Hello,

We are an integrator equipping the assembly halls of a customer who makes brass hose fittings. People there pick fittings out of bulk bins and set them in fixtures by hand. We need an enclosed feeding cell with a six-axis robot arm that takes loose parts and sets them down singly. We expect to order 40 a year, and you would design and service the arm as well.

The first part is a clean, dry hose nipple, 26 mm long, 13 mm across flats and 16 g. New parts follow every few months, and separating them must not need new mechanical tooling. We need ten parts a minute. The arm must handle 2 kg on top of its gripper. Our fixtures measure up to 300 x 250 mm and bolt to M8 threads on a 50 mm grid. The work table must carry 1,500 N of machinery and fixtures. Our own grippers fit ISO 9409-1-31.5-4-M5.

Operators stand on the floor and refill parts while the cell runs, at no more than 1.55 m high. People pass close by, so the cell must satisfy ISO 10218 and ISO 13857. Nobody may open it until everything has stopped.

Each place offers 1.65 m of width, 1.2 m of depth with the cell closed, and 2.3 m of height. The floor takes 500 kg there. The halls are dry, at 10 to 35 °C. We can supply 230 V single-phase on a 16 A circuit, with 1.6 kW for the cell, and air at 6 bar.

We are aiming for about EUR 45,000 per cell. How you make it, and with whom, is up to you.

Kind regards

## Design

**What the arm has to reach and lift**

Ten parts a minute leaves 6 s for each. I plan the arm's loop at 3.9 s: 0.4 + 0.2 + 0.4 s to pick, 0.7 s across, 0.7 + 0.2 + 0.6 s to place and 0.7 s back. The rest is for the camera and for feeding.

With the gripper pointing down, the far corner of a fixture at the table's front edge, left of the feeder, puts the wrist 545 mm out from the shoulder and 126 mm below it, so 560 mm away. Shoulder to elbow is 313 mm and the forearm 262 mm, which gives 575 mm.

The worst load is the arm stretched level with 2 kg at the fingertips. With estimated link masses the shoulder needs (6.5·0.17 + 3.5·0.39 + 1.6·0.575 + 0.7·0.68 + 2·0.742)·9.81 = 52 N m.

**Separating parts without tooling**

A vibrating bowl sorts with tracks cut for one part, so each new part would need a new bowl. I use a turning silicone disc, 487 mm across, with a camera above a lit window. A new part then needs a new camera program and perhaps new fingers.

Parts that lie badly go round again. An air cylinder of 20 mm bore strikes the disc from below, with 188 N at 6 bar. At 0.8 m/s it throws parts 0.8²/(2·9.81) = 33 mm high. A clear cover 47 mm above the disc there and a guard at the rim keep them in.

**Placing arm, feeder and hopper**

The feeder's base is 575 mm across on a table 648 mm deep. The arm stands behind it to the left, which leaves about 380 x 400 mm at the front left for the fixture.

A hopper wholly inside would have to be filled through an open door. Its trough therefore passes through the right-hand pane into a housing with a filling funnel. The parts leave under the funnel's front wall through a gap of 60 mm, and the disc begins 417 mm further on.

The table is 19 mm aluminium plate, routed, with the M8 grid tapped into it. If all 1,500 N stood in the middle of its 1,056 mm span, the stress would be about 12 MPa across a row of threads and the sag about 1.4 mm.

**A cabinet made without tools of its own**

At 40 a year, press tools or special extrusions would not pay. The frame is 44.45 mm square steel tube, sawn and welded. Walls, roof and boxes are laser-cut sheet, folded where needed and powder-coated. A frame of bolted aluminium profile would need brackets at every joint.

One full-width door would sweep nearly 1.2 m of aisle; two doors of 581 mm sweep half of that. The windows are 4 mm polycarbonate. Their M4 studs pass through 6.5 mm holes or open notches, because over 25 K the rear pane's outer holes move about 0.7 mm against the steel.

**Driving the shoulder from inside the turret**

A gearbox on the shoulder axis would fill the space between the cheeks in which the link swings. An 86 mm motor would not hang below it either: it measures 115 mm across its corners, and the turret bearing's bore is 100 mm. A 60 mm stepper measures 78 mm and passes through the 80 mm hub.

Its 50:1 right-angle gearbox turns two cranks of 24 mm throw, and two couplers swing the link. One crank alone would have dead centres, so the second stands a quarter turn away.

At the 90 N m peak one coupler may carry 90/0.024 = 3.75 kN. That bends the 10 mm pin's root with 3,750·5/98 = 191 MPa, so pin and disc are one piece of 100Cr6, with the pin hardened. The pin overhangs its bearing by 16.7 mm on a 91 mm span, so the bearing sees 4.4 kN. That asks for a type with a static rating of 6 kN, as a common 6807 of this size has only about 4. The elbow uses the same shafts, discs and bearings, with longer couplers.

**Torque, axis by axis**

- Base: with the feeder 75 mm further right, turning 55° in 0.7 s asks 7.8 rad/s². With an estimated 2.7 kg m² that is 21 N m, against 28 rated from two belt stages, 18:1 together. The last belt pulls 28/0.0573 = 489 N of its 720 N. The motor could give 48 N m and pull it with 838 N, so the drive is limited to 41 N m, which is 716 N.
- Shoulder: 52 N m against 68 rated. The brake holds 1.5·50 = 75 N m.
- Elbow: about 18 N m against 28, through a 40:1 gearbox.
- Roll and wrist: 2·9.81·0.167 plus the gripper's share is about 4 N m, against 6 and 5.4.
- Flange: a 2 kg part held 50 mm off the axis asks 1 N m, against 4. Without a brake such a part could turn the axis when the power is off, so its motor has a spring brake like the wrist's, 0.3·30 = 9 N m before losses. That makes the motor 64 mm long. It fits under the wrist's cap because its socket faces sideways and the cap's rear corner is steep, which leaves 1.9 mm free there.
- Jaws: two of 100 N on rubber with friction 0.6 hold 120 N, against a weight of 20 N.

The price aim decides the drives. Stock steppers with belts and planetary boxes serve the first four axes. Strain wave units serve only the last two, where a 47 mm body has to fit.

**Making the links and covers**

The arm's base is sand-cast A356 with 6 mm walls. Milled from solid it would start as a 380 x 200 x 112 mm block of 23 kg. The moving links are milled 6061-T6, because bearing seats and gearbox pilots must line up. The eight covers are printed in PA12, since moulds would not repay themselves at this volume.

**Keeping people out until it stops**

Two bolts hold the left door to the frame, and a sensor proves it shut. The right door shuts over it and is locked to it by a switch that holds 2,000 N. A stop brakes the axes, cuts the drives 0.5 s later and vents the air; only then does the lock release. Teaching with the doors open runs at 250 mm/s, with the enabling switch held. A hold-to-run button frees the brake of the axis chosen on the panel, so that the arm can be moved by hand.

**Cables through turning joints**

Each of the arm's motors carries its own drive and encoder, so one six-core cable serves several. Two wide loops in the base take up axis 1, and a loose coil 285 mm long takes up the elbow. A slip ring feeds the gripper. The doors carry only 24 V. A supply isolator that can be padlocked sits outside the rear wall.

**Building and servicing it**

The frame is welded and coated, then takes floor and table. Arm and feeder are built on the bench and bolted down, followed by the hopper, the wired boxes and the controller. Walls, roof, hopper housing and doors close the cell. Base belt and plugs are reached through a hatch in the arm's base, and the feeder has a removable side panel.

**Check against the brief**

- Width, depth and height: met, at 1.49 m over the hopper housing, 1.12 m from touch panel to air hose, and 2.08 m at the roof's cable entry.
- Mass: to be tested by weighing. The estimate is 450 kg, which leaves 50 kg for fixtures and parts. That is enough only if the table's 1,500 N, or 153 kg, include arm, feeder and hopper, and these weigh at least 103 kg. If they come on top, the total is 603 kg and the floor's limit is missed. I have to ask the buyer which is meant and weigh the three; unless both conditions hold, cell or table load must become lighter.
- 2 kg payload: met on estimated link masses.
- Fixture space: met beside the feeder, 380 x 400 mm for 300 x 250.
- Fixture reach: missed in part. The far corner is within reach, 560 of 575 mm, but the forearm's fork is 150 mm wide and lower than the feeder's rim when it works at table height. A strip of up to 60 mm along the feeder therefore needs a tilted gripper. The table's front left corner is out of reach. To free the strip, feeder and camera must move about 75 mm to the right, since the fork comes in askew and overlaps the rim by up to 64 mm. That leaves 417 - 75 = 342 mm from funnel to disc, and the feeder's side panel must still come out past the hopper's stand. The rim would then lie under the fingers and the elbow's cover when the arm points straight to the right, and two of the feeder's screws under the gripper. The feeder's place therefore has to be worked out together with the arm's paths, the limits of its position monitoring and the order of assembly.
- M8 grid: met, tapped at 50 mm.
- Gripper flange: met, for some grippers with a spacer. The pattern is right, but the lead's 6 mm tube stands 8 mm proud of it, so a gripper needs a hole in the middle. For grippers without one, each cell comes with a loose aluminium spacer, 40 mm across, that repeats the pattern in front and lets the lead out through a slot in its side. The gripper's screws go through it and are supplied 25 mm longer. The tube's 8 mm, a bend of 9 mm, half the lead's 3 mm and 4 mm for the gripper's centring spigot make 22.5 mm, so the spacer is 25 mm high. With it the shoulder carries about 54 of its 68 N m and the wrist 4.7 of its 5.4.
- Table load: met for strength, at 12 MPa in plate that yields only above 100. The camera must be calibrated with the fixture in place, because of the sag.
- Refilling height: met, 1.41 m.
- Power: met, (691 + 266)/0.9 + 400 + 80 = 1,543 W with supplies at 90%. The efficiency is a guess, but the 400 W are the disc drive's rating, and 10 N m at 180°/s take only 31 W at its shaft. The service outlet is not counted.
- 230 V, 16 A and 6 bar: met. 1,543 W draw 6.7 A, or 11 A at a power factor of 0.6, and the striker's 188 N are reckoned at 6 bar.
- New parts without separation tooling: to be tested with each part.
- Ten parts a minute: to be tested with camera and feeder.
- 10 to 35 °C: to be tested, above all in the fan-cooled controller.
- Not opening before standstill: to be tested with every stop circuit.
- ISO 10218 and ISO 13857: to be tested. A 60 mm opening alone would ask for 850 mm of distance. I count on the corner under the funnel letting only a hand past, and the risk assessment must confirm that. If it cannot, a baffle must follow in the trough, which may slow the parts.
- Price: not costed, so the EUR 45,000 are not shown. Bought parts, made parts and assembly must be priced before release. Steppers, folded sheet, one casting and printed covers serve it.

Trade-offs remain. The panes lie within the arm's reach, so only safe position monitoring keeps it off them. Panes and studs must also hold a blow of the loaded arm at full speed, to be shown by an impact test; thicker sheet would add mass. At 2,000 N the lock's bracket gives an estimated 1.3 mm, with the doors taken as rigid. Its stress is then 260 MPa, so it must be of a steel such as S355, since S235 would yield. The hinges do not adjust, so slots in the lock's mounts take up the error. Gearbox play makes repeatability something to measure before we promise it.

The model that follows has neither the feeder's move nor the gripper's loose spacer. It has the 4 mm panes and no baffle in the trough. I won't release it until the impact test has settled the panes and the risk assessment the funnel, nor have the table drilled before the feeder's place is settled.

design.py (build123d, millimetres) builds the pieces and their assembly, and ends with product, the parts list, where each made piece names the folder of its shop programs. Its other words: bodies: what moves as one, the first standing still; joins: how the copies of a body hold; joints: a tree, each at 0 in the pose drawn; loops: pins that close a linkage; couples: gears, screws, belts and cables; cables: drawn only; order: each copy with the way it comes from, and how far; show: about six seconds of the product at work; bends: pressed aside as the other moves; carries: the load of its use; yearly: how many are made in a year; spec: the ratings, loads, sizes and flows of such a product; drives: what moves each axis; tools: tool points with their payload. Part 1 of 7:

FILE: design.py
"""Part-separation cell: a two-door cabinet with a six-axis arm, a disc feeder, a hopper and their controls."""

import math
from collections import defaultdict

from build123d import *


# ---------------------------------------------------------------- stock and standards
THIN, LIGHT, SHEET, STOUT, HEAVY = 1.21, 1.52, 1.9, 2.66, 3.04  # sheet gauges
PLATE_6, PLATE_8, PLATE_13, PLATE_19 = 6.35, 7.94, 12.7, 19.05
PANE = 4
PITCH = {3: 0.5, 4: 0.7, 5: 0.8, 6: 1, 8: 1.25, 12: 1.75}  # metric coarse
CORE = {3: 2.5, 4: 3.3, 5: 4.2, 6: 5, 8: 6.8, 12: 10.2}
CLEAR = {3: 3.4, 4: 4.5, 5: 5.5, 6: 6.6, 8: 9}
DOWEL_SLIP = 0.02  # a piece that goes onto two round fits at once has its dowel holes reamed this much over
CAP_HEAD = {3: 5.5, 4: 7, 5: 8.5, 6: 10, 8: 13, 12: 18}  # ISO 4762
COUNTERBORE = {3: 6, 4: 8, 5: 10, 6: 11, 8: 15}
BUTTON_HEAD = {3: (5.7, 1.65), 4: (7.6, 2.2), 5: (9.5, 2.75), 6: (10.5, 3.3), 8: (14, 4.4)}  # ISO 7380
SUNK_HEAD = 2.24  # ISO 10642, times the thread
HEX_KEY = {3: 2, 4: 2.5, 5: 3, 6: 4, 8: 5}
RIVET_NUT = {4: (6, 8.5, 4.5, 1), 5: (7, 9.5, 5.5, 1.6), 6: (9, 12, 6.5, 3.4), 8: (11, 13, 8, 5)}  # hole, length as set, length of thread, grams
NUT_HOLE = {m: sizes[0] for m, sizes in RIVET_NUT.items()}
NUT_HEIGHT, NYLOC_HEIGHT = {4: 3.2, 6: 5.2, 12: 10.8}, {4: 5, 6: 7}  # ISO 4032, ISO 10511
WASHERS = {  # sold as; bore, outside, thickness
    "Pane washer": ("large washer ISO 7093 M4, 12 x 1", (4.3, 12, 1), {"material": "steel", "grams": 0.8}),
    "Slot washer": ("ISO7089 M6", (6.4, 12, 1.6), {}),
}
DRILL_POINT = 0.3  # times the diameter, for 118 degrees
WAYS = {"+x": (1, 0, 0), "-x": (-1, 0, 0), "+y": (0, 1, 0), "-y": (0, -1, 0), "+z": (0, 0, 1), "-z": (0, 0, -1)}
SIDES = (-1, 1)
SIDE_WAY = {-1: "-y", 1: "+y"}
ORIGIN = [(0, 0)]
CUT = Mode.SUBTRACT
STANDING = (Align.CENTER, Align.CENTER, Align.MIN)


# ---------------------------------------------------------------- patterns and features
def polar(radius, angle, centre=(0, 0)):
    return centre[0] + radius * math.cos(math.radians(angle)), centre[1] + radius * math.sin(math.radians(angle))


def circle_of(radius, count, start=0, centre=(0, 0)):
    return [polar(radius, start + 360 * k / count, centre) for k in range(count)]


def grid(us, vs):
    return [(u, v) for u in us for v in vs]


def corners(u, v, centre=(0, 0)):
    return grid((centre[0] - u, centre[0] + u), (centre[1] - v, centre[1] + v))


def on(way, level, points=ORIGIN):
    """Places on the face that looks this way; the points are the other two coordinates, in the order x, y, z."""
    k = "xyz".index(way[1])
    return [Location(Plane((*p[:k], level, *p[k:]), x_dir=(0, 1, 0) if k == 0 else (1, 0, 0), z_dir=WAYS[way])) for p in points]


def round_about(radius, spots):
    """Places on a cylinder about Z, looking outward, at (angle, height)."""
    return [Rot(0, 0, angle) * on("+x", radius, [(0, z)])[0] for angle, z in spots]


def raised(places, by):
    return [at * Pos(0, 0, by) for at in places]


def section(axis, level=0):
    """The sketch plane across an axis; its coordinates are the other two, in the order x, y, z."""
    return {"x": Plane.YZ.offset(level), "y": Plane.XZ.offset(-level), "z": Plane.XY.offset(level)}[axis]


def prism(sketch, axis, start, end, mode=Mode.ADD):
    extrude(section(axis, min(start, end)) * sketch, amount=abs(end - start), dir=WAYS["+" + axis], mode=mode)


def block(xs, ys, zs, mode=Mode.ADD):
    with Locations((sum(xs) / 2, sum(ys) / 2, sum(zs) / 2)):
        Box(*(abs(b - a) for a, b in (xs, ys, zs)), mode=mode)


def boss(places, d, height, mode=Mode.ADD):
    """A cylinder that stands on each place, or hangs under it if the height is negative."""
    with Locations(*raised(places, height / 2)):
        Cylinder(d / 2, abs(height), mode=mode)


def pierced(places, d, depth):
    """Holes that the laser or printer leaves, or that a bought part comes with."""
    boss(raised(places, 0.3), d, -depth - 0.3, CUT)


def slotted(places, d, travel, depth, rotation=0):
    """Slots in which a screw or a dowel has this travel."""
    with BuildSketch(mode=Mode.PRIVATE) as slot:
        SlotCenterToCenter(travel, d, rotation=rotation)
    for at in places:
        extrude(Plane(at) * slot.sketch, amount=-depth, mode=CUT)


def dowel_slot(at, other, width, travel, depth):
    """One dowel of a pair that lies far apart has a slot, which points at the other."""
    x, y, _ = Plane(at).to_local_coords(other.position)
    slotted([at], width, travel, depth, math.degrees(math.atan2(y, x)))


def outline(points):
    return Face(Wire.make_polygon(points))


def tapered_slot(r0, r1, length):
    """Two circles, at 0 and at length along X, and what lies between them."""
    angle = 90 - math.degrees(math.asin((r0 - r1) / length))
    a, b, c, d = polar(r0, angle), polar(r0, -angle), polar(r1, -angle, (length, 0)), polar(r1, angle, (length, 0))
    return Face(Wire([Edge.make_three_point_arc(a, (-r0, 0), b), Edge.make_line(b, c), Edge.make_three_point_arc(c, (length + r1, 0), d), Edge.make_line(d, a)]))


def sector(r0, r1, start, end):
    arcs = [[polar(r, angle) for angle in (start, (start + end) / 2, end)] for r in (r0, r1)]
    return Face(Wire([Edge.make_three_point_arc(*arcs[0]), Edge.make_line(arcs[0][2], arcs[1][2]), Edge.make_three_point_arc(*arcs[1][::-1]), Edge.make_line(arcs[1][0], arcs[0][0])]))


def folded(axis, start, end, points, t, radius=None):
    """Sheet that runs along an axis and is folded through these points of its middle line; a bend's inside radius is t, unless one is given."""
    points, flanks, middle = [Vector(*p) for p in points], [], (radius or t) + t / 2
    left = lambda v: Vector(-v.Y, v.X)
    runs = [(b - a).normalized() for a, b in zip(points, points[1:])]
    for off in (t / 2, -t / 2):
        here, edges = points[0] + left(runs[0]) * off, []
        for corner, u, v in zip(points[1:], runs, runs[1:]):
            turn = math.atan2(u.cross(v).Z, u.dot(v))
            hand, back = math.copysign(1, turn), middle * math.tan(abs(turn) / 2)
            centre = corner - u * back + left(u) * (middle * hand)
            a, b = corner - u * back + left(u) * off, corner + v * back + left(v) * off
            edges += [Edge.make_line(here, a), Edge.make_three_point_arc(a, centre + (corner - centre).normalized() * (middle - hand * off), b)]
            here = b
        flanks += [*edges, Edge.make_line(here, points[-1] + left(runs[-1]) * off)]
    ends = [Edge.make_line(p + left(u) * (t / 2), p - left(u) * (t / 2)) for p, u in ((points[0], runs[0]), (points[-1], runs[-1]))]
    prism(Face(Wire(flanks + ends)), axis, start, end)


def revolved(profile, mode=Mode.ADD):
    revolve(outline([(d / 2, 0, z) for d, z in profile]), Axis.Z, mode=mode)


def broken(profile, size):
    """A closed (diameter, z) profile with a chamfer on each square outside corner."""
    points, out = [Vector(d / 2, z) for d, z in profile], []
    around = math.copysign(1, sum(a.cross(b).Z for a, b in zip(points, points[1:] + points[:1])))
    for before, p, after in zip(points[-1:] + points, points, points[1:] + points[:1]):
        u, v = p - before, after - p
        square = p.X > 0 and u.normalized().cross(v.normalized()).Z * around > 0.99 and min(u.length, v.length) > 2.2 * size
        out += [p - u.normalized() * size, p + v.normalized() * size] if square else [p]
    return [(round(2 * p.X, 4), round(p.Y, 4)) for p in out]


def turned(profile, lead_in=0.4):
    """A turned body about Z from its (diameter, z) profile."""
    revolved(broken(profile, lead_in))


def sawn(shape, length, mitre=False):
    """A length of square or oblong tube (wide along Y, high along Z, wall) or bar about the X axis; mitred ends are longest at -Y."""
    wide, high, wall = shape
    with BuildSketch(mode=Mode.PRIVATE) as cut:
        if wall:
            RectangleRounded(wide, high, 1.5 * wall)
            RectangleRounded(wide - 2 * wall, high - 2 * wall, 0.5 * wall, mode=CUT)
        else:
            Rectangle(wide, high)
    prism(cut.sketch, "x", -length / 2, length / 2)
    for end in SIDES if mitre else ():
        tip = end * (length / 2 + 1)
        prism(outline([(tip, -wide / 2 - 1), (tip, wide / 2 + 1), (tip - end * (wide + 2), wide / 2 + 1)]), "z", -high, high, CUT)


def hole(places, kind, size, depth, wall):
    """A machined hole at each place; wall lists (diameter, depth) from its mouth down."""
    steps = [(0, -0.3), (wall[0][0], -0.3), *wall] + ([(0, wall[-1][1])] if wall[-1][0] else [])
    tool = Solid.revolve(outline([(d / 2, 0, -z) for k, (d, z) in enumerate(steps) if k != 2 or d != wall[1][0]]), 360, Axis.Z)
    with Locations(*places):
        add(tool, mode=CUT)


def drilled(places, d, depth):
    hole(places, "drilled", d, depth, [(d, 0), (d, depth + 0.3)])


def reamed(places, d, depth, blind=False, run_out=1):
    pilot = d - 0.2
    end = [(d, depth), (pilot, depth), (pilot, depth + run_out), (0, depth + run_out + DRILL_POINT * pilot)] if blind else [(d, depth + 0.3)]
    hole(places, "reamed", d, depth, [(d + 0.6, 0), (d, 0.3), *end])


def bored(places, d, depth):
    """A flat-bottomed seat with a lead-in."""
    hole(places, "bored", d, depth, [(d + 0.8, 0), (d, 0.4), (d, depth)])


def tapped(places, m, depth, blind=False):
    core, full = CORE[m], depth + 2 * PITCH[m]
    end = [(m, depth), (core, depth), (core, full), (0, full + DRILL_POINT * core)] if blind else [(m, depth + 0.3)]
    hole(places, "tapped", m, depth, [(m, 0), *end])


def counterbored(places, m, depth, sink):
    hole(places, "counterbored", m, depth, [(COUNTERBORE[m], 0), (COUNTERBORE[m], sink), (CLEAR[m], sink), (CLEAR[m], depth + 0.3)])


def countersunk(places, m, depth):
    hole(places, "countersunk", m, depth, [(SUNK_HEAD * m, 0), (CLEAR[m], (SUNK_HEAD * m - CLEAR[m]) / 2), (CLEAR[m], depth + 0.3)])


# ---------------------------------------------------------------- parts list and assembly bench
PIECES, PLACES, BODIES = {}, defaultdict(list), defaultdict(list, cabinet=[])
JOINS, JOINTS, COUPLES, LOOPS, DRIVES, CABLES = [], [], [], [], [], []
BLACK, DARK, GREY, TURQUOISE = "#1b1b1c paint", "#3a3a3c paint", "#d4d5d3 paint", "#17b5b0 paint"
STEEL, STRUCTURAL, GALVANISED, STAINLESS = "steel DC01", "mild steel S235", "galvanised steel DX51D", "stainless steel 304"
ALUMINIUM, SHAFT_STEEL = "aluminium 6061-T6", "alloy steel 42CrMo4"
SCREWS = {"Cap": "ISO4762", "Button": "ISO7380", "Sunk": "ISO10642", "Set": "ISO4026", "Hexagon": "ISO4017"}


def made(material, finish, *names):
    PIECES.update({name: {"folder": name.lower().replace(" ", "_"), "material": material, "finish": finish} for name in names})


def bought(name, sold_as, material, finish, grams, **words):
    PIECES[name] = {"bought": sold_as, "material": material, "finish": finish, "grams": grams, **words}


def xyz(vector):
    return [round(v, 5) for v in vector]


def threads(places, d, depth, male=False, pitch=None):
    return [{"male": male, "d": d, "pitch": pitch or PITCH[d], "from": xyz(at.position), "to": xyz((at * Pos(0, 0, -depth)).position)} for at in places]


def join(kind, copies, *others):
    JOINS.extend([copy, other, kind] for copy in ([copies] if isinstance(copies, str) else copies) for other in others)


def placed(name, piece):
    return [at * piece for at in PLACES[name]]


class Bench:
    """Places copies in one frame and on one body, and notes the steps in which they go together."""

    def __init__(self, frame=Location(), body="cabinet", steps=None):
        self.frame, self.body, self.steps = frame, body, [] if steps is None else steps

    def at(self, frame=None, body=None):
        return Bench(self.frame if frame is None else frame, body or self.body, self.steps)

    def within(self, place, body=None):
        return self.at(self.frame * place, body)

    def point(self, *p):
        return xyz((self.frame * Pos(*p)).position)

    def way(self, way):
        return xyz((self.frame * Pos(*WAYS.get(way, way))).position - self.frame.position)

    def lay(self, piece, at=Location(), body=None):
        PLACES[piece].append(self.frame * at)
        BODIES[body or self.body].append(f"{piece}-{len(PLACES[piece])}")
        return BODIES[body or self.body][-1]

    def step(self, copies, way=None, travel=200, **words):
        self.steps.append({"put": copies, **({"from": self.way(way), "travel": travel} if way else {}), **words})
        return copies

    def put(self, piece, way=None, at=Location(), travel=200, body=None, **words):
        return self.step([self.lay(piece, at, body)], way, travel, **words)[0]

    def each(self, piece, places, travel=40, side=1):
        """One copy at each place, each along its own axis, from above (1) or below (-1)."""
        ways = defaultdict(list)
        for at in places:
            ways[tuple(xyz((at * Pos(0, 0, side)).position - at.position))].append(self.lay(piece, at))
        return [copy for way, copies in ways.items() for copy in self.step(copies, way, travel)]

    def screw(self, kind, m, length, places, dark=False, travel=None):
        name = f"{kind} screw M{m}x{length}" + " black" * dark
        PIECES[name] = {"bought": f"{SCREWS[kind]} M{m}x{length}", "finish": "blackened steel" if dark else "zinc steel"}
        return self.each(name, places, travel or length + 6)

    def nuts(self, m, places, nyloc=True, travel=12, side=1, dark=False):
        name = f"{'Nyloc' if nyloc else 'Plain'} nut M{m}" + " black" * dark
        PIECES[name] = {"bought": f"{'ISO10511' if nyloc else 'ISO4032'} M{m}", "finish": "blackened steel" if dark else "zinc steel"}
        return self.each(name, places, travel, side)

    def washers(self, kind, places, dark=False):
        """Gives the places on top of them."""
        name, (sold_as, (_, _, thick), words) = kind + " black" * dark, WASHERS[kind]
        PIECES[name] = {"bought": sold_as, "finish": "blackened steel" if dark else "zinc steel", **words}
        self.each(name, places, 16)
        return raised(places, thick)

    def inserts(self, piece, places, host, kind, travel, side):
        """Each is joined to the nearest copy of its host."""
        for copy in self.each(piece, places, travel, side):
            at = PLACES[piece][int(copy.split("-")[-1]) - 1].position
            distances = [(place.position - at).length for place in PLACES[host]]
            join(kind, copy, f"{host}-{distances.index(min(distances)) + 1}")

    def rivet_nuts(self, m, places, host):
        _, length, thread, grams = RIVET_NUT[m]
        bought(f"Rivet nut M{m}", f"flush blind rivet nut M{m}, sheet 1 to 3.5", "steel", "zinc steel", grams, threads=threads(on("+z", thread - length), m, thread))
        self.inserts(f"Rivet nut M{m}", places, host, "crimp", length + 3, 1)  # a pulling tool upsets it in its hole

    def studs(self, m, length, places, host, dark=True):
        """Self-clinching studs; each place lies on the sheet's far face and looks through it."""
        PIECES[f"Stud M{m}x{length}"] = {"bought": f"STUD M{m}x{length}", "finish": "blackened steel" if dark else "zinc steel"}
        self.inserts(f"Stud M{m}x{length}", places, host, "press", length + 3, -1)

    def dowel(self, d, length, places):
        PIECES[f"Dowel {d}x{length}"] = {"bought": f"ISO2338 {d}x{length}"}
        return self.each(f"Dowel {d}x{length}", places, length + 6)

    def fit(self, name, other, way, travel=300, **words):
        self.steps.append({"group": name, "steps": other.steps})
        self.step(["@" + name], way, travel, **words)

    def joint(self, name, parent, moves, axis, at=(0, 0, 0), kind="hinge", **words):
        JOINTS.append({"name": name, "type": kind, "on": parent, "moves": moves, "at": self.point(*at), "axis": self.way(axis), **words})

    def via(self, *p):
        return [self.body, self.point(*p)]


# ---------------------------------------------------------------- screws and other standard parts
def socket(m, top):
    with BuildSketch(mode=Mode.PRIVATE) as key:
        RegularPolygon(HEX_KEY[m] / 2, 6, major_radius=False)
    prism(key.sketch, "z", top - 0.45 * m, top, CUT)


def shank(m, length):
    return [(0, -length), (0.8 * m, -length), (m, 0.1 * m - length)]


def make_cap_screw(m, length):
    with BuildPart() as screw:
        revolved([*shank(m, length), (m, 0), (CAP_HEAD[m], 0), (CAP_HEAD[m], 0.9 * m), (0.9 * CAP_HEAD[m], m), (0, m)])
        socket(m, m)
    return screw.part


def make_button_screw(m, length):
    d, high = BUTTON_HEAD[m]
    with BuildPart() as screw:
        revolved([*shank(m, length), (m, 0), (d, 0), (d, 0.15 * high), (0.8 * d, 0.65 * high), (0.5 * d, high), (0, high)])
        socket(m, high)
    return screw.part


def make_sunk_screw(m, length):
    with BuildPart() as screw:
        revolved([*shank(m, length), (m, -(SUNK_HEAD - 1) * m / 2), (SUNK_HEAD * m, 0), (0, 0)])
        socket(m, 0)
    return screw.part


def make_set_screw(m, length):
    with BuildPart() as screw:
        revolved([*shank(m, length), (m, 0), (0, 0)])
        with BuildSketch():
            RegularPolygon(m / 4, 6, major_radius=False)
        extrude(amount=-0.4 * m, mode=CUT)
    return screw.part


def make_hexagon_screw(m, length):
    with BuildPart() as screw:
        revolved([*shank(m, length), (m, 0), (0, 0)])
        with BuildSketch():
            RegularPolygon(CAP_HEAD[m] / 2, 6, major_radius=False)
        extrude(amount=0.66 * m)
    return screw.part


def hexagon_nut(bore, flats, high):
    with BuildSketch(mode=Mode.PRIVATE) as plan:
        RegularPolygon(flats / 2, 6, major_radius=False)
        Circle(bore / 2, mode=CUT)
    prism(plan.sketch, "z", 0, high)


def make_plain_nut(m):
    with BuildPart() as nut:
        hexagon_nut(m, CAP_HEAD[m], NUT_HEIGHT[m])
    return nut.part


def make_nyloc_nut(m):
    with BuildPart() as nut:
        hexagon_nut(m, CAP_HEAD[m], NUT_HEIGHT[m])
        revolved([(m, NUT_HEIGHT[m]), (0.94 * CAP_HEAD[m], NUT_HEIGHT[m]), (0.8 * CAP_HEAD[m], NYLOC_HEIGHT[m]), (m, NYLOC_HEIGHT[m])])
    return nut.part


def make_rivet_nut(m):  # as set, without its small sunk head and the collar behind the sheet
    d, length, thread, _ = RIVET_NUT[m]
    with BuildPart() as nut:
        revolved([(d, 0), (d, -length), (m, -length), (m, thread - length), (CLEAR[m], thread - length), (CLEAR[m], 0)])
    return nut.part


def make_stud(m, length):
    with BuildPart() as stud:
        revolved([(0, 0), (m, 0), (m, length - 0.12 * m), (0.78 * m, length), (0, length)])
    return stud.part


def make_dowel(d, length):
    with BuildPart() as dowel:
        turned([(0, 0), (d, 0), (d, length), (0, length)])
    return dowel.part


def sleeve(bore, d, length):
    with BuildPart() as part:
        revolved([(bore, 0), (d, 0), (d, length), (bore, length)])
    return part.part


def make_washer(kind):
    return sleeve(*WASHERS[kind][1])


def grommet(d, wall):
    """A rubber grommet in a hole d across, in a wall from z = 0 down."""
    with BuildPart() as part:
        revolved([(d - 6, 2), (d + 5, 2), (d + 5, 0), (d, 0), (d, -wall), (d + 1.4, -wall), (d - 1, -wall - 3), (d - 6, -wall - 3)])
    return part.part


# Switchgear and electronics: sold as, width, height, depth, grams, finish
# Each has two lugs
DEVICES = {
    "Breaker": ("residual current breaker with overload trip, 230 V 16 A 30 mA", 36, 86, 70, 220, "light grey plastic"),
    "Control supply": ("enclosed power supply 230 V to 24 V 20 A", 65, 124, 127, 1000, "aluminium"),
    "Fuse block": ("fuse terminals, 4 ways, 230 V: 10 A, 6 A, 4 A and 2 A", 72, 70, 60, 140, "light grey plastic"),
    "Safety relay": ("two-channel safety relay 24 V for guard lock, stop buttons, mode key and enabling switch, with manual reset, contactor monitoring and outputs delayed 0.5 s", 45, 100, 114, 300, "yellow plastic"),
    "Contactor": ("safety contactor 230 V 16 A with mirror contact, coil 24 V", 45, 78, 86, 350, "dark grey plastic"),
    "Drive contactor": ("safety contactor 60 V DC 25 A, two poles and mirror contact, coil 24 V", 45, 78, 86, 350, "dark grey plastic"),
    "Terminal strip": ("terminal strip with earth bar, 24 ways, 230 V 24 A", 150, 56, 44, 320, "light grey plastic"),
    "Signal strip": ("terminal strip with eight 4 A fuses, one for each feed, 24 ways, 24 V", 150, 56, 44, 320, "blue plastic"),
    "Earth bar": ("earth terminal block, 16 ways of 6 mm2", 100, 44, 24, 120, "green plastic"),
    "Vision computer": ("fanless vision computer 24 V 45 W", 150, 170, 62, 2100, "dark grey paint"),
    "Network switch": ("Ethernet switch, 8 ports, 24 V 5 W", 42, 110, 84, 380, "dark grey paint"),
    "Hopper controller": ("vibratory feeder controller 230 V 2 A", 70, 150, 104, 800, "aluminium"),
    "Air regulator": ("filter regulator with dump valve, 6 bar, coil 24 V 2 W", 50, 150, 62, 520, "aluminium"),
    "Drive supply": ("enclosed power supply 230 V to 48 V 21 A", 218, 105, 63.5, 1550, "aluminium"),
    "Robot computer": ("motion computer with safety inputs and safe position monitoring, 24 V 25 W", 64, 96, 110, 900, "dark grey paint"),
    "Brake chopper": ("shunt regulator 54 V 100 W, for what the motors feed back", 60, 96, 50, 380, "aluminium"),
    "Disc driver": ("servo driver 230 V 400 W with safe torque off", 56, 140, 110, 1100, "dark grey paint"),
    "Feeder module": ("Ethernet I/O module with two ports, 8 inputs and 8 outputs of 2 A, 24 V 2 W", 72, 90, 58, 190, "light grey plastic"),
    "Striker valve": ("solenoid valve 5/2, 6 bar, 400 l/min, coil 24 V 2 W", 20, 84, 34, 130, "aluminium"),
}
LUG, LUG_OUT = 3, 6  # thickness, and how far the screw stands beyond the case


def device_lugs(name):
    return on("+z", LUG, [(0, end * (DEVICES[name][2] / 2 + LUG_OUT)) for end in SIDES])


def make_device(name):
    _, wide, high, deep, _, _ = DEVICES[name]
    with BuildPart() as device:
        Box(wide, high, deep - 14, align=STANDING)
        Box(wide, high - 28, deep, align=STANDING)
        Box(16, high + 4 * LUG_OUT, LUG, align=STANDING)
        pierced(device_lugs(name), CLEAR[4], LUG)
        ways = min(int(wide // 9), 8)
        pierced(on("+z", deep - 14, grid([wide * ((k + 0.5) / ways - 0.5) for k in range(ways)], (7 - high / 2, high / 2 - 7))), 5, 6)
    return device.part


def mount_device(bench, name, place, screws=None):
    """Fixes a device with screws of this length, or with nuts on studs."""
    sold_as, _, _, _, grams, finish = DEVICES[name]
    bought(name, sold_as, "aluminium" if "plastic" not in finish else "PA6 V0", finish, grams)
    seat = bench.within(place)
    seat.put(name, "+z", travel=160)
    if screws:
        seat.screw("Cap", 4, screws, device_lugs(name))
    else:
        seat.nuts(4, device_lugs(name))
    TERMINALS[name].append(seat)


def device_holes(layout):
    return [place * lug * Pos(0, 0, -LUG) for name, place in layout for lug in device_lugs(name)]


def earth_point(bench, name, place, screw=None):
    """A lug over a serrated washer, on a stud or screw that holds nothing else."""
    seat = EARTHS[name] = bench.within(place)
    seat.put("Earth lock washer", "+z", travel=20)
    seat.put("Earth lug", "+z", Pos(0, 0, 0.7), 20)
    if screw:
        seat.screw("Cap", 6, screw, on("+z", 1.7))
    else:
        seat.nuts(6, on("+z", 1.7), nyloc=False)


def earth_stud(bench, name, place, host, sheet):
    """An earth point on a stud that is clinched into a sheet; the coat is masked round it."""
    bench.studs(6, 12, raised([place], -sheet), host, dark=False)
    earth_point(bench, name, place)


TERMINALS, EARTHS = defaultdict(list), {}
cell = Bench()

# ---------------------------------------------------------------- cabinet
WIDTH, DEPTH, FRAME_BOTTOM, FRAME_TOP = 1200, 770, 60, 2052
TUBE, TUBE_WALL = 44.45, 3.175
FRAME_TUBE = (TUBE, TUBE, TUBE_WALL)
POST_X, POST_Y = (WIDTH - TUBE) / 2, (DEPTH - TUBE) / 2
INSIDE_X, INSIDE_Y = WIDTH / 2 - TUBE, DEPTH / 2 - TUBE
SILL, LINTEL = FRAME_BOTTOM + TUBE, FRAME_TOP - TUBE
MIDDLE = (FRAME_BOTTOM + FRAME_TOP) / 2
SYSTEM_PITCH, SYSTEM_HOLE = 25, 7
POST_ROW = range(125, 2000, SYSTEM_PITCH)
RAIL_SCREWS, APRON_SCREWS = (750, 775), (800, 825)
HINGE_HEIGHTS, KNUCKLE = [172 + 598 * k for k in range(4)], 34
WALL_SCREWS = [z - KNUCKLE for z in HINGE_HEIGHTS]
CORNER_X = 560  # feet and roof screws
FLOOR_SCREWS, EARTH_STUD = grid((-540, -105, 105, 540), (-POST_Y, POST_Y)), (-480, 280)
FLOOR_TOP, FLOOR_HALF = SILL + STOUT, (553, 376)
FLOOR_BEAMS, CAMERA_BEAM, LIGHT_BEAM = (-338, 311), -45, 530
CAMERA_SCREWS, LIGHT_SCREWS = (-34, -6), (-310, 310)
CLAMP_HEIGHT, SIDE_CLAMPS, REAR_CLAMPS = 10, grid([-POST_X], (200, 40, -200)), grid(range(-450, 451, 300), [POST_Y])  # under the top rails
WALL_LIP, ROOF_LIP = 20, 18
SIDE_WINDOW, REAR_WINDOW, WINDOW_Z = 318, 518, (1004, 1900)  # half widths; sill and head
PANE_LAP = 20
PANE_HOLE = 6.5  # room for the large panes to grow and shrink round their M4 studs
ROOF_ENTRY, ROOF_ENTRY_HOLE = (-512, 298), 40
MAINS_LEAD = 9  # 3 x 1.5 mm2
FRAME_EARTH, EARTH_BAR, TABLE_EARTH = 200, Pos(-250, 280, FLOOR_TOP), (-325, 290)  # on the rear left post, on the floor, under the table
SIDE_EARTH, REAR_EARTH, ROOF_EARTH = on("-x", 0, [(0, 300)])[0], on("-y", 0, [(-100, 300)])[0], on("-z", 0, [(-420, 300)])[0] * Rot(0, 0, -90)
ISOLATOR, AIR_INLET = on("+y", SHEET, [(-450, 660)])[0], [("Air regulator", on("+y", SHEET, [(-320, 640)])[0])]  # outside the rear wall
ISOLATOR_LUGS, ISOLATOR_NECK, AIR_GROMMET = on("+z", LUG, grid([0], (-62, 62))), 25, on("+y", SHEET, [(-240, 600)])[0]
DUCT_Y, DUCT_Z, DUCT_SCREWS = 286, (856, 1900), grid([POST_Y], (900, 1375, 1850))
SENSOR_X, SENSOR, SENSOR_FACE = -120, (44, 36, 26), -380  # it feels the left door's inner frame, 2.7 away
SENSOR_SCREWS, SENSOR_CLAMPS = grid((SENSOR_X - 14, SENSOR_X + 14), [-POST_Y]), [(-350, -POST_Y)]
BOLT_AT, BOLT_D, BOLT_THROW = (-38, -397), 8, 13  # the left door's two bolts, when it is shut
BOLT_MOUTH, KEEPER_Z, KEEPER_T = 952, 961, PLATE_6  # above and below the middle of the frame
KEEPER_PLAY = (3.5, 1, 2.5)  # what the welded door may stray: to each side, outward and inward
RELEASE_AT, RELEASE_BOX = on("+y", -INSIDE_Y, [(-POST_X, 925)])[0], (40, 80, 50)  # the brakes' release button, behind the left front post
RELEASE_LUGS = grid([0], (-2 * SYSTEM_PITCH, 2 * SYSTEM_PITCH))
ROOF_CORNERS, ROOF_SCREWS = corners(CORNER_X, POST_Y), grid([0], (-POST_Y, POST_Y))
FOOT_HEIGHT, FOOT_D = 26, 58
TABLE_TOP, TABLE_HALF = 855, (580, 324)
TABLE_UNDER = TABLE_TOP - PLATE_19
TABLE_GRID = grid(range(-550, 551, 50), range(-285, 300, 50))  # M8 at 50
TABLE_SCREWS = grid((-528, 528), (-260, -10, 290))
APRON_Y, APRON_BOTTOM, RAIL_BOTTOM, TAB_END = 350, 792, 729, 375
BEARER_X, BEARER_FLANGE = 550, 40

ARM_X, ARM_Y = -303, 175
ARM_BOLTS, ARM_DOWELS, ARM_SOCKET = grid((-190, 40), (-70, 70)), [(-180, 88), (0, -88)], (-27, -70)
TABLE_SLOT = (6.04, 2, 8)  # width, travel and depth, for the arm's second dowel
HOOD_SCREWS = grid((-266, -92, 82), (-88, 88))  # under the arm's base
DRIVE_SCREWS, BELT_TAKE_UP = grid((-208, -135), (-52, 52)), 5  # the drive of axis 1 slides in slots to tension its belt
FEEDER_X, FEEDER_Y = 90, -20
FEEDER_BOLTS, FEEDER_CABLES = circle_of(277, 4, 45), (70, 105)
HOPPER_Y, STAND_X = 125, 520
STAND_BOLTS = grid((-36, 0, 36), (-65, 65))
HOPPER_CABLE = (STAND_X - 22, HOPPER_Y)
HOPPER_GAP = (HOPPER_Y - 76, HOPPER_Y + 76, 1392)  # in the right pane: front, rear, top
BOX_X, BOX_W, BOX_H, BOX_FRONT, BOX_D = (-338, 311), 380, 600, -332, 332
BOX_SCREWS = corners(150, 110, (0, 150))
CONTROLLER_X = -10
SLED_SCREWS = [(CONTROLLER_X + 30 * k, -356) for k in range(-2, 3)]


def moved_by(points, x, y):
    return [(x + u, y + v) for u, v in points]


def make_post():
    for_m6 = (FRAME_EARTH, *RAIL_SCREWS, *APRON_SCREWS)
    with BuildPart() as post:
        sawn(FRAME_TUBE, LINTEL - SILL)
        for way in "+y", "+z":
            drilled(on(way, TUBE / 2, [(z - MIDDLE, 0) for z in POST_ROW if z not in for_m6]), SYSTEM_HOLE, TUBE_WALL)
            drilled(on(way, TUBE / 2, [(z - MIDDLE, 0) for z in for_m6]), NUT_HOLE[6], TUBE_WALL)
        for way in "-y", "-z":
            drilled(on(way, -TUBE / 2, [(z + end * KNUCKLE - MIDDLE, 0) for z in HINGE_HEIGHTS for end in SIDES]), NUT_HOLE[5], TUBE_WALL)
    return post.part


def make_bottom_rail():
    with BuildPart() as rail:
        sawn(FRAME_TUBE, WIDTH, mitre=True)
        drilled(on("-z", -TUBE / 2, [(-CORNER_X, 0), (CORNER_X, 0)]), 13, TUBE_WALL)
        drilled(on("+z", TUBE / 2, [(x, y + POST_Y) for x, y in FLOOR_SCREWS + SLED_SCREWS if y < 0]), NUT_HOLE[6], TUBE_WALL)
    return rail.part


def make_top_rail():
    with BuildPart() as rail:
        sawn(FRAME_TUBE, WIDTH, mitre=True)
        drilled(on("+z", TUBE / 2, [(-CORNER_X, 0), (CORNER_X, 0)]), NUT_HOLE[8], TUBE_WALL)
        drilled(on("+z", TUBE / 2), NUT_HOLE[5], TUBE_WALL)
        drilled(on("-z", -TUBE / 2, moved_by(SENSOR_SCREWS, 0, POST_Y)), NUT_HOLE[4], TUBE_WALL)
    return rail.part


def make_side_rail():
    with BuildPart() as rail:
        sawn(FRAME_TUBE, DEPTH, mitre=True)
    return rail.part


def make_cross_beam():
    with BuildPart() as beam:
        sawn(FRAME_TUBE, 2 * INSIDE_Y)
        drilled(on("-z", -TUBE / 2, [(y, 0) for y in CAMERA_SCREWS + LIGHT_SCREWS]), NUT_HOLE[5], TUBE_WALL)
    return beam.part


def make_foot_pad():
    with BuildPart() as pad:
        with BuildSketch():
            RectangleRounded(32, 30, 3)
        extrude(amount=PLATE_13)
        tapped(on("+z", PLATE_13), 12, PLATE_13)
    return pad.part


def make_levelling_foot():
    with BuildPart() as foot:
        revolved([(0, 0), (FOOT_D, 0), (FOOT_D, 9), (46, 19), (24, FOOT_HEIGHT), (12, FOOT_HEIGHT), (12, 80), (0, 80)])
        with BuildSketch(section("z", FOOT_HEIGHT)):
            RegularPolygon(8.5, 6, major_radius=False)
        extrude(amount=8)
    return foot.part


def make_floor():
    with BuildPart() as floor:
        with BuildSketch():
            RectangleRounded(2 * FLOOR_HALF[0], 2 * FLOOR_HALF[1], 3)
        extrude(amount=STOUT)
        pierced(on("+z", STOUT, FLOOR_SCREWS + SLED_SCREWS), CLEAR[6], STOUT)
        pierced(on("+z", STOUT, [p for x in BOX_X for p in moved_by(BOX_SCREWS, x, BOX_FRONT)]), CLEAR[6], STOUT)
        drilled(on("+z", STOUT, [EARTH_STUD]), 6, STOUT)
        drilled([Pos(0, 0, -SILL) * at for at in device_holes([("Earth bar", EARTH_BAR)])], 4, STOUT)
    return floor.part


def make_earth_lug():
    with BuildPart() as lug:
        boss(on("+z", 0), 12, 1)
        block((-3, 3), (-12, 0), (0, 1))
        block((-3, 3), (-20, -11), (0, 6))
        pierced(on("+z", 1), 6.4, 1)
    return lug.part


def make_earth_lock_washer():
    return sleeve(6.4, 11, 0.7)


def make_roof():
    edge, top = DEPTH / 2 + SHEET / 2 + 0.3, SHEET / 2
    with BuildPart() as roof:
        folded("x", WALL_LIP + 1 - WIDTH / 2, WIDTH / 2 - WALL_LIP - 1, [(-edge, -ROOF_LIP), (-edge, top), (edge, top), (edge, -ROOF_LIP)], SHEET)
        pierced(on("+z", SHEET, ROOF_CORNERS), CLEAR[8], SHEET)
        pierced(on("+z", SHEET, ROOF_SCREWS), CLEAR[5], SHEET)
        pierced(on("+z", SHEET, [ROOF_ENTRY]), ROOF_ENTRY_HOLE, SHEET)
        drilled([ROOF_EARTH], 6, SHEET)
    return roof.part


def make_roof_entry():
    with BuildPart() as entry:
        d = ROOF_ENTRY_HOLE
        revolved([(0, 22), (50, 22), (54, 19), (54, 0), (d, 0), (d, -SHEET), (d + 1.4, -SHEET), (d - 1, -SHEET - 4), (0, -SHEET - 4)])
        pierced(on("+z", 22), MAINS_LEAD, 30)
    return entry.part


def pane_studs(half):
    edge = half + PANE_LAP / 2
    return grid((-edge, 0, edge), (WINDOW_Z[0] - PANE_LAP / 2, WINDOW_Z[1] + PANE_LAP / 2)) + grid((-edge, edge), [sum(WINDOW_Z) / 2])


def make_side_wall():
    with BuildPart() as wall:
        folded("y", -DEPTH / 2, DEPTH / 2, [(SHEET / 2, FRAME_BOTTOM), (SHEET / 2, FRAME_TOP + SHEET / 2), (-WALL_LIP, FRAME_TOP + SHEET / 2)], SHEET)
        block((-1, 3), (-SIDE_WINDOW, SIDE_WINDOW), WINDOW_Z, CUT)
        pierced(on("+x", SHEET, grid((-POST_Y, POST_Y), WALL_SCREWS)), CLEAR[5], SHEET)
        drilled(on("+x", SHEET, pane_studs(SIDE_WINDOW)), 4, SHEET)
        drilled([SIDE_EARTH], 6, SHEET)
    return wall.part


def make_rear_wall():
    with BuildPart() as wall:
        block((-WIDTH / 2, WIDTH / 2), (0, SHEET), (FRAME_BOTTOM, FRAME_TOP - ROOF_LIP - 1))
        block((-REAR_WINDOW, REAR_WINDOW), (-1, 3), WINDOW_Z, CUT)
        pierced(on("+y", SHEET, grid((-POST_X, POST_X), WALL_SCREWS)), CLEAR[5], SHEET)
        drilled(on("+y", SHEET, pane_studs(REAR_WINDOW)), 4, SHEET)
        drilled(device_holes(AIR_INLET) + [ISOLATOR * at for at in raised(ISOLATOR_LUGS, -LUG)], 4, SHEET)
        drilled([REAR_EARTH], 6, SHEET)
        pierced([ISOLATOR], ISOLATOR_NECK + 0.5, SHEET)
        pierced([AIR_GROMMET], 40, SHEET)
    return wall.part


def make_supply_isolator():
    with BuildPart() as isolator:
        with BuildSketch():
            RectangleRounded(72, 110, 6)
        extrude(amount=62)
        Box(16, 136, LUG, align=STANDING)
        boss(on("+z", 62), 56, 8)
        block((-6, 6), (-30, 24), (70, 88))
        boss(on("-z", 0), ISOLATOR_NECK, 14)
        pierced(on("-z", -14), ISOLATOR_NECK - 5, 20)
        pierced(ISOLATOR_LUGS, CLEAR[4], LUG)
    return isolator.part


def make_cable_duct():  # it keeps the arm off the cables in the rear left corner
    x = LIGHT / 2 - INSIDE_X
    with BuildPart() as duct:
        folded("z", *DUCT_Z, [(x, POST_Y + 10), (x, DUCT_Y), (PANE + 2 - WIDTH / 2, DUCT_Y)], LIGHT)
        pierced(on("+x", LIGHT - INSIDE_X, DUCT_SCREWS), CLEAR[5], LIGHT)
    return duct.part


def make_bolt_keeper():
    across, outward, inward = KEEPER_PLAY
    with BuildPart() as keeper:
        block((-13, 13), (-9.5, -DEPTH / 2 - BOLT_AT[1]), (-KEEPER_T / 2, KEEPER_T / 2))
        fillet(keeper.edges().filter_by(Axis.Z).group_by(Axis.Y)[0], 4)
        with BuildSketch(), Locations((0, (inward - outward) / 2)):
            RectangleRounded(BOLT_D + 2 * across, BOLT_D + outward + inward, BOLT_D / 2)
        extrude(amount=KEEPER_T, both=True, mode=CUT)
    return keeper.part


def make_brake_release():
    wide, high, deep = RELEASE_BOX
    button = on("+x", wide / 2, [(0, deep / 2)])
    with BuildPart() as station:
        with BuildSketch():
            RectangleRounded(wide, high, 4)
        extrude(amount=deep)
        Box(16, high + 34, LUG, align=STANDING)
        boss(button, 30, 10)
        boss(raised(button, 5), 24, 5, CUT)
        pierced(on("+z", LUG, RELEASE_LUGS), CLEAR[5], LUG)
    return station.part


def make_door_sensor():
    wide, deep, high = SENSOR
    with BuildPart() as sensor:
        block((SENSOR_X - wide / 2, SENSOR_X + wide / 2), (SENSOR_FACE, SENSOR_FACE + deep), (-high, 0))
        fillet(sensor.edges().filter_by(Axis.Z), 3)
        pierced(on("+z", 0, SENSOR_SCREWS), CLEAR[4], high)
    return sensor.part


def pane(half, gap=None):
    """A wall's pane, lying flat: X across the window, Y up it."""
    with BuildPart() as part:
        with BuildSketch():
            with Locations((0, sum(WINDOW_Z) / 2)):
                RectangleRounded(2 * (half + PANE_LAP), WINDOW_Z[1] - WINDOW_Z[0] + 2 * PANE_LAP, 5)
            if gap:
                with Locations(((gap[0] + gap[1]) / 2, gap[2] - 300)):
                    RectangleRounded(gap[1] - gap[0], 600, 10, mode=CUT)
        extrude(amount=PANE)
        drilled(on("+z", PANE, pane_studs(half)), PANE_HOLE, PANE)
    return part.part


def make_rear_pane():
    return pane(REAR_WINDOW)


def make_left_pane():
    return pane(SIDE_WINDOW)


def make_right_pane():
    return pane(SIDE_WINDOW, (-HOPPER_GAP[1], -HOPPER_GAP[0], HOPPER_GAP[2]))


def end_tabs(low, high, screws):
    """The web of an apron or rail, with a tab folded forward to each post."""
    x, y = INSIDE_X - SHEET / 2, SHEET / 2 - APRON_Y
    folded("z", low, high, [(-x, -TAB_END), (-x, y), (x, y), (x, -TAB_END)], SHEET)
    pierced(on("+x", INSIDE_X, grid([-POST_Y], screws)), CLEAR[6], 2 * INSIDE_X + 1)


def make_apron():
    y, half = SHEET / 2 - APRON_Y, INSIDE_X - 3 * SHEET
    fork_ways = (-300, 300)
    with BuildPart() as apron:
        end_tabs(APRON_BOTTOM, TABLE_TOP - 3 * SHEET, APRON_SCREWS)
        folded("x", -half, half, [(y, APRON_BOTTOM), (y, TABLE_TOP - SHEET / 2), (-TABLE_HALF[1] - 0.5, TABLE_TOP - SHEET / 2)], SHEET)
        for x in fork_ways:
            prism(outline([(x - 96, 797), (x + 96, 797), (x + 72, 823), (x - 72, 823)]), "y", -APRON_Y - 1, 3 - APRON_Y, CUT)
        spots = [(x, z) for x, z in grid(range(-500, 501, 50), (812, 837)) if z > 823 or min(abs(x - way) for way in fork_ways) > 100]
        pierced(on("-y", -APRON_Y, spots), 9, SHEET)
    return apron.part


def make_punched_rail():
    y, half, low, high = SHEET / 2 - APRON_Y, BEARER_X - 2 * HEAVY, RAIL_BOTTOM + SHEET / 2, APRON_BOTTOM - 1 - SHEET / 2
    middle, row = (low + high) / 2, range(-525, 526, SYSTEM_PITCH)
    with BuildPart() as rail:
        end_tabs(low + 2.5 * SHEET, high - 2.5 * SHEET, RAIL_SCREWS)
        folded("x", -half, half, [(y + 22, low), (y, low), (y, high), (y + 22, high)], SHEET)
        with BuildSketch(mode=Mode.PRIVATE) as punching:
            with Locations(*grid(row, [middle])):
                Rectangle(11, 11)
            with Locations(*grid([x + SYSTEM_PITCH / 2 for x in row[:-1]], (middle - 16, middle + 16))):
                Circle(3.5)
        prism(punching.sketch, "y", -APRON_Y - 1, 3 - APRON_Y, CUT)
    return rail.part


def make_table_bearer():
    x, y, top = BEARER_X - HEAVY / 2, INSIDE_Y - HEAVY / 2, TABLE_UNDER - HEAVY / 2
    with BuildPart() as bearer:
        folded("z", RAIL_BOTTOM, TABLE_UNDER - 3 * HEAVY, [(POST_X + 14, -y), (x, -y), (x, y), (POST_X + 14, y)], HEAVY)
        folded("y", -TABLE_HALF[1] + 4, TABLE_HALF[1] - 4, [(x, RAIL_BOTTOM), (x, top), (BEARER_X - BEARER_FLANGE, top)], HEAVY)
        pierced(on("+y", INSIDE_Y, grid([POST_X], (RAIL_SCREWS[0], APRON_SCREWS[0]))), CLEAR[6], 2 * INSIDE_Y + 1)
        drilled(on("+z", TABLE_UNDER, [(u, side * v) for u, v in TABLE_SCREWS if u > 0 for side in SIDES]), CLEAR[6], HEAVY)
    return bearer.part


def make_table():
    through = moved_by(ARM_BOLTS, ARM_X, ARM_Y)
    dowels = moved_by(ARM_DOWELS, ARM_X, ARM_Y)
    fixing = moved_by(FEEDER_BOLTS, FEEDER_X, FEEDER_Y) + moved_by(STAND_BOLTS, STAND_X, HOPPER_Y)
    cable_ways = moved_by([ARM_SOCKET], ARM_X, ARM_Y) + moved_by([FEEDER_CABLES], FEEDER_X, FEEDER_Y) + [(-565, 300)]
    screw_heads, brake = moved_by(HOOD_SCREWS + DRIVE_SCREWS, ARM_X, ARM_Y), (ARM_X + BASE_MOTOR_X, ARM_Y)
    taken = [(p, 16) for p in through + dowels + fixing + screw_heads + TABLE_SCREWS] + [(p, 32) for p in cable_ways + [HOPPER_CABLE]] + [(brake, 38)]
    with BuildPart() as table:
        with BuildSketch():
            RectangleRounded(2 * TABLE_HALF[0], 2 * TABLE_HALF[1], 3)
            with Locations(*cable_ways):
                Circle(22, mode=CUT)
            with Locations(HOPPER_CABLE):
                Circle(10, mode=CUT)
            with Locations(*screw_heads):
                Circle(8, mode=CUT)
            with Locations(brake):
                Circle(28, mode=CUT)
        extrude(amount=PLATE_19)
        tapped(on("+z", PLATE_19, [TABLE_EARTH]), 6, PLATE_19)
        tapped(on("+z", PLATE_19, fixing + [p for p in TABLE_GRID if all(math.dist(p, q) > room for q, room in taken)]), 8, PLATE_19)
        drilled(on("+z", PLATE_19, through), CLEAR[8], PLATE_19)
        first, second = on("+z", PLATE_19, dowels)
        reamed([first], 6, PLATE_19)
        dowel_slot(second, first, *TABLE_SLOT)
        countersunk(on("+z", PLATE_19, TABLE_SCREWS), 6, PLATE_19)
    return table.part


CAMERA_TOP, CAMERA_SIZE, CAMERA_Y = LINTEL - 8, (29, 42), sum(CAMERA_SCREWS) / 2
CAMERA_HOLES = [(CAMERA_Y + side * 10, CAMERA_TOP - 26) for side in SIDES]


def make_camera_bracket():
    with BuildPart() as bracket:
        folded("y", CAMERA_Y - 24, CAMERA_Y + 24, [(14, LINTEL - STOUT / 2), (-20 + STOUT / 2, LINTEL - STOUT / 2), (-20 + STOUT / 2, CAMERA_TOP - 38)], STOUT)
        pierced(on("+z", LINTEL, grid([0], CAMERA_SCREWS)), CLEAR[5], STOUT)
        pierced(on("+x", STOUT - 20, CAMERA_HOLES), CLEAR[3], STOUT)
    return bracket.part


def make_camera():
    side, length = CAMERA_SIZE
    with BuildPart() as camera:
        block((-20 - side, -20), (CAMERA_Y - side / 2, CAMERA_Y + side / 2), (CAMERA_TOP - length, CAMERA_TOP))
        boss(on("-z", CAMERA_TOP - length, [(-20 - side / 2, CAMERA_Y)]), 28, 34)
        pierced(on("-z", CAMERA_TOP - length - 34, [(-20 - side / 2, CAMERA_Y)]), 22, 3)
        pierced(on("+x", -20, CAMERA_HOLES), 3, 5)
    return camera.part


def make_light_bar():
    with BuildPart() as light:
        block((-12, 12), (-322, 322), (-3, 0))
        with BuildSketch(section("y", -295)):
            with Locations((0, -29)):
                RectangleRounded(44, 56, 18)
        extrude(amount=-590)
        pierced(on("-z", -3, grid([0], LIGHT_SCREWS)), CLEAR[5], 3)
    return light.part


made(STRUCTURAL, BLACK, "Post", "Bottom rail", "Top rail", "Side rail", "Cross beam", "Foot pad", "Bolt keeper")
made(STEEL, BLACK, "Side wall", "Rear wall", "Camera bracket", "Cable duct")
made(STEEL, DARK, "Roof")
made(GALVANISED, "#c9cac8 paint", "Floor", "Apron", "Punched rail")
made(GALVANISED, "zinc steel", "Table bearer")
made(ALUMINIUM, "aluminium", "Table")
made("PC", "clear", "Rear pane", "Left pane")
made("PC", "grey clear", "Right pane")
bought("Levelling foot", "levelling foot 58 mm with M12 stud, 8 kN", "steel", "black plastic", 150, threads=threads(on("+z", 80), 12, 46, male=True))
bought("Earth lug", "crimp ring lug M6 for the 6 mm2 earth wire", "copper", "zinc steel", 3)
bought("Earth lock washer", "serrated lock washer DIN 6798 A 6.4", "spring steel", "zinc steel", 0.4)
bought("Roof entry", "cable entry grommet with cord grip, for a 40 mm hole and a 9 mm cable", "rubber EPDM", "black rubber", 35)
bought("Camera", "machine vision camera, 5 megapixel, 24 V 3 W, with 12 mm lens", "aluminium", "black paint", 150, threads=threads(on("+x", -20, CAMERA_HOLES), 3, 5))
bought("Light bar", "LED machine light 24 V 12 W, 590 long", "aluminium", "aluminium", 750)
bought("Supply isolator", "enclosed supply isolator for three padlocks, two poles, 230 V 20 A, IP65, with rear entry and cord grips", "PA6 V0", "light grey plastic", 320)
bought("Door sensor", "inductive safety sensor, two channels, on within 5 mm of steel, 24 V 1 W", "PBT-GF30", "black plastic", 90)
bought("Brake release", "hold-to-run push button with guard ring, in a slim box with cord grip, 24 V 4 A", "PA6 V0", "black plastic", 110)

# The frame is MIG-welded in a jig, then powder-coated.
QUARTERS = [Rot(0, 0, 0), Rot(0, 0, 90), Rot(0, 0, 180), Rot(0, 0, 270)]
HALVES = QUARTERS[::2]


def frame_ring(long_rail, z, beams):
    ring = Bench()
    long = [ring.within(turn).put(long_rail, "-y", Pos(0, -POST_Y, z)) for turn in HALVES]
    short = [ring.within(turn).put("Side rail", "-y", Pos(0, -POST_X, z)) for turn in QUARTERS[1::2]]
    join("weld", short + [ring.put("Cross beam", "+z", Pos(x, 0, z) * Rot(0, 0, 90)) for x in beams], *long)
    return ring, long


bottom_ring, bottom_rails = frame_ring("Bottom rail", FRAME_BOTTOM + TUBE / 2, FLOOR_BEAMS)
top_ring, top_rails = frame_ring("Top rail", FRAME_TOP - TUBE / 2, (CAMERA_BEAM, LIGHT_BEAM))
cell.steps += bottom_ring.steps

for k, (x, y) in enumerate([(-1, -1), (1, -1), (1, 1), (-1, 1)]):
    join("weld", cell.put("Foot pad", "-z", Pos(x * CORNER_X, y * POST_Y, FRAME_BOTTOM - PLATE_13), 40), bottom_rails[k // 2])
    upright = cell.put("Post", "+z", Pos(x * POST_X, y * POST_Y, MIDDLE) * Rot(0, 0, 90 * (k - 1)) * Rot(0, -90, 0))
    join("weld", upright, bottom_rails[k // 2], top_rails[k // 2])
cell.fit("top frame", top_ring, "+z")
for end, rail in zip(SIDES, (bottom_rails[0], top_rails[0])):
    join("weld", cell.put("Bolt keeper", "-y", Pos(*BOLT_AT, MIDDLE + end * KEEPER_Z), 30), rail)
for k, (x, y) in enumerate(corners(CORNER_X, POST_Y), 1):
    foot = Bench(Pos(x, y, 0))
    foot.put("Levelling foot")
    foot.nuts(12, on("-z", FRAME_BOTTOM - PLATE_13), nyloc=False, travel=50, side=-1)
    cell.fit(f"foot {k}", foot, "-z", 60)
cell.rivet_nuts(6, on("+z", SILL, FLOOR_SCREWS + SLED_SCREWS), "Bottom rail")
cell.rivet_nuts(8, on("+z", FRAME_TOP, ROOF_CORNERS), "Top rail")
cell.rivet_nuts(5, on("+z", FRAME_TOP, ROOF_SCREWS), "Top rail")
cell.rivet_nuts(5, on("-z", LINTEL, grid([CAMERA_BEAM], CAMERA_SCREWS) + grid([LIGHT_BEAM], LIGHT_SCREWS)), "Cross beam")
floor_sheet = Bench()
floor_sheet.put("Floor", at=Pos(0, 0, SILL))
earth_stud(floor_sheet, "floor", Pos(*EARTH_STUD, FLOOR_TOP), "Floor", STOUT)
floor_sheet.studs(4, 12, raised(device_holes([("Earth bar", EARTH_BAR)]), -STOUT), "Floor")
mount_device(floor_sheet, "Earth bar", EARTH_BAR)
cell.fit("floor", floor_sheet, "-y", 900)
cell.screw("Button", 6, 16, on("+z", FLOOR_TOP, FLOOR_SCREWS))
post_earth = on("+x", -INSIDE_X, [(POST_Y, FRAME_EARTH)])[0] * Rot(0, 0, 180)
cell.rivet_nuts(6, [post_earth], "Post")
earth_point(cell, "frame", post_earth, 16)
bearer_nuts = [at for side in SIDES for at in on(SIDE_WAY[-side], side * INSIDE_Y, grid([POST_X], (RAIL_SCREWS[0], APRON_SCREWS[0])))]
rail_nuts = lambda heights: on("-x", INSIDE_X, grid([-POST_Y], heights)) + on("+x", -INSIDE_X, grid([-POST_Y], heights))
cell.rivet_nuts(6, [turn * at for turn in HALVES for at in bearer_nuts + rail_nuts(RAIL_SCREWS + APRON_SCREWS)], "Post")
for turn in HALVES:
    half = cell.within(turn)
    half.put("Table bearer", "+x")
    half.screw("Button", 6, 16, raised(bearer_nuts, HEAVY))
for turn in HALVES:
    half = cell.within(turn)
    for piece, heights in ("Punched rail", RAIL_SCREWS), ("Apron", APRON_SCREWS):
        half.put(piece, "-y")
        half.screw("Button", 6, 16, raised(rail_nuts(heights), SHEET))
cell.put("Table", "+x", Pos(0, 0, TABLE_UNDER), 1300)
cell.screw("Sunk", 6, 30, on("+z", TABLE_TOP, TABLE_SCREWS))
cell.nuts(6, on("-z", TABLE_UNDER - HEAVY, TABLE_SCREWS), travel=140)
earth_point(cell, "table", on("-z", TABLE_UNDER, [TABLE_EARTH])[0] * Rot(0, 0, 90), 12)

camera = Bench(Pos(CAMERA_BEAM, 0, 0))
camera.put("Camera bracket")
camera.put("Camera", "-x", travel=40)
camera.screw("Cap", 3, 6, on("+x", STOUT - 20, CAMERA_HOLES))
cell.fit("camera", camera, "-z", 150)
cell.screw("Button", 5, 12, on("-z", LINTEL - STOUT, grid([CAMERA_BEAM], CAMERA_SCREWS)))
cell.put("Light bar", "-z", Pos(LIGHT_BEAM, 0, LINTEL), 100)
cell.screw("Button", 5, 12, on("-z", LINTEL - 3, grid([LIGHT_BEAM], LIGHT_SCREWS)))
cell.inserts("Cable clamp", [at * Rot(0, 0, 90) for at in on("-z", LINTEL, SIDE_CLAMPS)], "Side rail", "glue", 30, 1)
cell.inserts("Cable clamp", on("-z", LINTEL, REAR_CLAMPS + SENSOR_CLAMPS), "Top rail", "glue", 30, 1)
cell.rivet_nuts(4, on("-z", LINTEL, SENSOR_SCREWS), "Top rail")
cell.put("Door sensor", "-z", Pos(0, 0, LINTEL), 40)
cell.screw("Cap", 4, 35, on("-z", LINTEL - SENSOR[2], SENSOR_SCREWS))
cell.rivet_nuts(5, on("+x", -INSIDE_X, DUCT_SCREWS), "Post")
cell.put("Cable duct", "+x", travel=80)
cell.screw("Button", 5, 12, on("+x", LIGHT - INSIDE_X, DUCT_SCREWS), dark=True)
release = cell.within(RELEASE_AT)
release.rivet_nuts(5, on("+z", 0, RELEASE_LUGS), "Post")
release.put("Brake release", "+z", travel=40)
release.screw("Button", 5, 12, on("+z", LUG, RELEASE_LUGS), dark=True)


def fit_supplies(wall):
    """The isolator and the air regulator, where they are reached with the doors locked."""
    lugs = [ISOLATOR * at for at in ISOLATOR_LUGS]
    wall.studs(4, 12, raised(device_holes(AIR_INLET), -SHEET) + raised(lugs, -LUG - SHEET), "Rear wall")
    wall.put("Supply isolator", "+y", ISOLATOR, 40)
    wall.nuts(4, lugs)
    mount_device(wall, *AIR_INLET[0])
    join("snap", wall.put("Controller grommet", "+y", AIR_GROMMET, 20), "Rear wall-1")


def close_cabinet():
    for turn, wall, glass, half, out in (0, "Side wall", "Right pane", SIDE_WINDOW, WIDTH), (180, "Side wall", "Left pane", SIDE_WINDOW, WIDTH), (90, "Rear wall", "Rear pane", REAR_WINDOW, DEPTH):
        panel, rear = Bench(Rot(0, 0, turn) * Pos(out / 2, 0, 0)), wall == "Rear wall"
        sheet = panel.within(Rot(0, 0, -90 * rear))
        sheet.put(wall)
        earth_stud(sheet, glass.split()[0].lower() + " wall", REAR_EARTH if rear else SIDE_EARTH, wall, SHEET)
        if rear:
            fit_supplies(sheet)
        inside = panel.within(Location(Plane((0, 0, 0), x_dir=(0, -1, 0), z_dir=(-1, 0, 0))))
        inside.studs(4, 16, on("+z", -SHEET, pane_studs(half)), wall)
        inside.put(glass, "+z", travel=40)
        inside.nuts(4, inside.washers("Pane washer", on("+z", PANE, pane_studs(half))))
        outside, across = cell.at(panel.frame), POST_X if rear else POST_Y
        seats = on("+x", 0, grid((-across, across), WALL_SCREWS))
        outside.rivet_nuts(5, seats, "Post")
        outside.fit(glass.lower() + " in its wall", panel, "+x", 400)
        outside.screw("Button", 5, 12, raised(seats, SHEET), dark=True)
    roof = Bench(Pos(0, 0, FRAME_TOP))
    roof.put("Roof")
    earth_stud(roof, "roof", ROOF_EARTH, "Roof", SHEET)
    cell.fit("roof", roof, "+z")
    cell.screw("Hexagon", 8, 16, on("+z", FRAME_TOP + SHEET, ROOF_CORNERS))
    cell.screw("Button", 5, 12, on("+z", FRAME_TOP + SHEET, ROOF_SCREWS), dark=True)
    join("snap", cell.put("Roof entry", "+z", Pos(*ROOF_ENTRY, FRAME_TOP + SHEET), 30), "Roof-1")


# ---------------------------------------------------------------- doors
# A door's X runs from its hinge toward the middle of the cabinet (negative on the right door), and its Y inward.
# The left door is bolted to the frame from inside, and a sensor on the frame proves it shut. The right door shuts over it and is locked to it.
HINGE_X, HINGE_Y, DOOR_OPEN, DOOR_SWING = 590, -400, 135, 192
DOOR_X, DOOR_Z, DOOR_FACE = (7, 588), (68, 2052), -10
DOOR_BACK = DOOR_FACE + SHEET
EDGE_TUBE = (19.05, 19.05, 1.6)
INNER_TUBE, INNER_X, INNER_Z, DOOR_BAR_Z = (25.4, 25.4, 2.1), (38, 540), (110, 1998), 688
EDGE_FACE, INNER_FACE = DOOR_BACK + EDGE_TUBE[0], DOOR_BACK + INNER_TUBE[0]
DOOR_WINDOW_X, DOOR_WINDOW_Z = (83, 500), (1025, 1925)
DOOR_PANE_X, DOOR_PANE_HALF, BEAD = sum(DOOR_WINDOW_X) / 2, 222, 13
DOOR_PANE_STUDS = grid([DOOR_PANE_X + 192 * k for k in (-1, 0, 1)], (DOOR_WINDOW_Z[0] - 11, DOOR_WINDOW_Z[1] + 11))
BEAD_X, BEAD_STUDS = [DOOR_PANE_X + side * (DOOR_PANE_HALF - BEAD / 2) for side in SIDES], [sum(DOOR_WINDOW_Z) / 2 + 200 * k for k in range(-2, 3)]  # a bead clamps each long side
TRIM_Z = (DOOR_WINDOW_Z[1] - 12, DOOR_WINDOW_Z[1] + 22)
STRIP_X, STRIP_Z = (571, 636), (226, 2028)  # it covers the doors' gap and stops 4 short of the right door's inner frame
GROMMET_AT, GROMMET_THREAD, PANEL_LEAD = (126, 939), (50, 12), 6  # the thread's diameter and length
PANEL_X, PANEL_SIZE, PANEL_TILT, PANEL_TOP = 312, (325, 220, 40), 29, (-40, 1016)
SHELF_Z = 900
HOLDER_SCREWS = grid((PANEL_X - 60, PANEL_X + 60), [SHELF_Z - 28])
PANEL_BACK = Pos(PANEL_X, *PANEL_TOP) * Rot(90 - PANEL_TILT, 0, 0)
PANEL_SCREWS, PANEL_STOP = corners(37.5, 20, (0, -50)), on("+y", 0, [(100, PANEL_SIZE[2] / 2)])
BACKING_X, BACKING_Z = (80, 510), (752, 895)
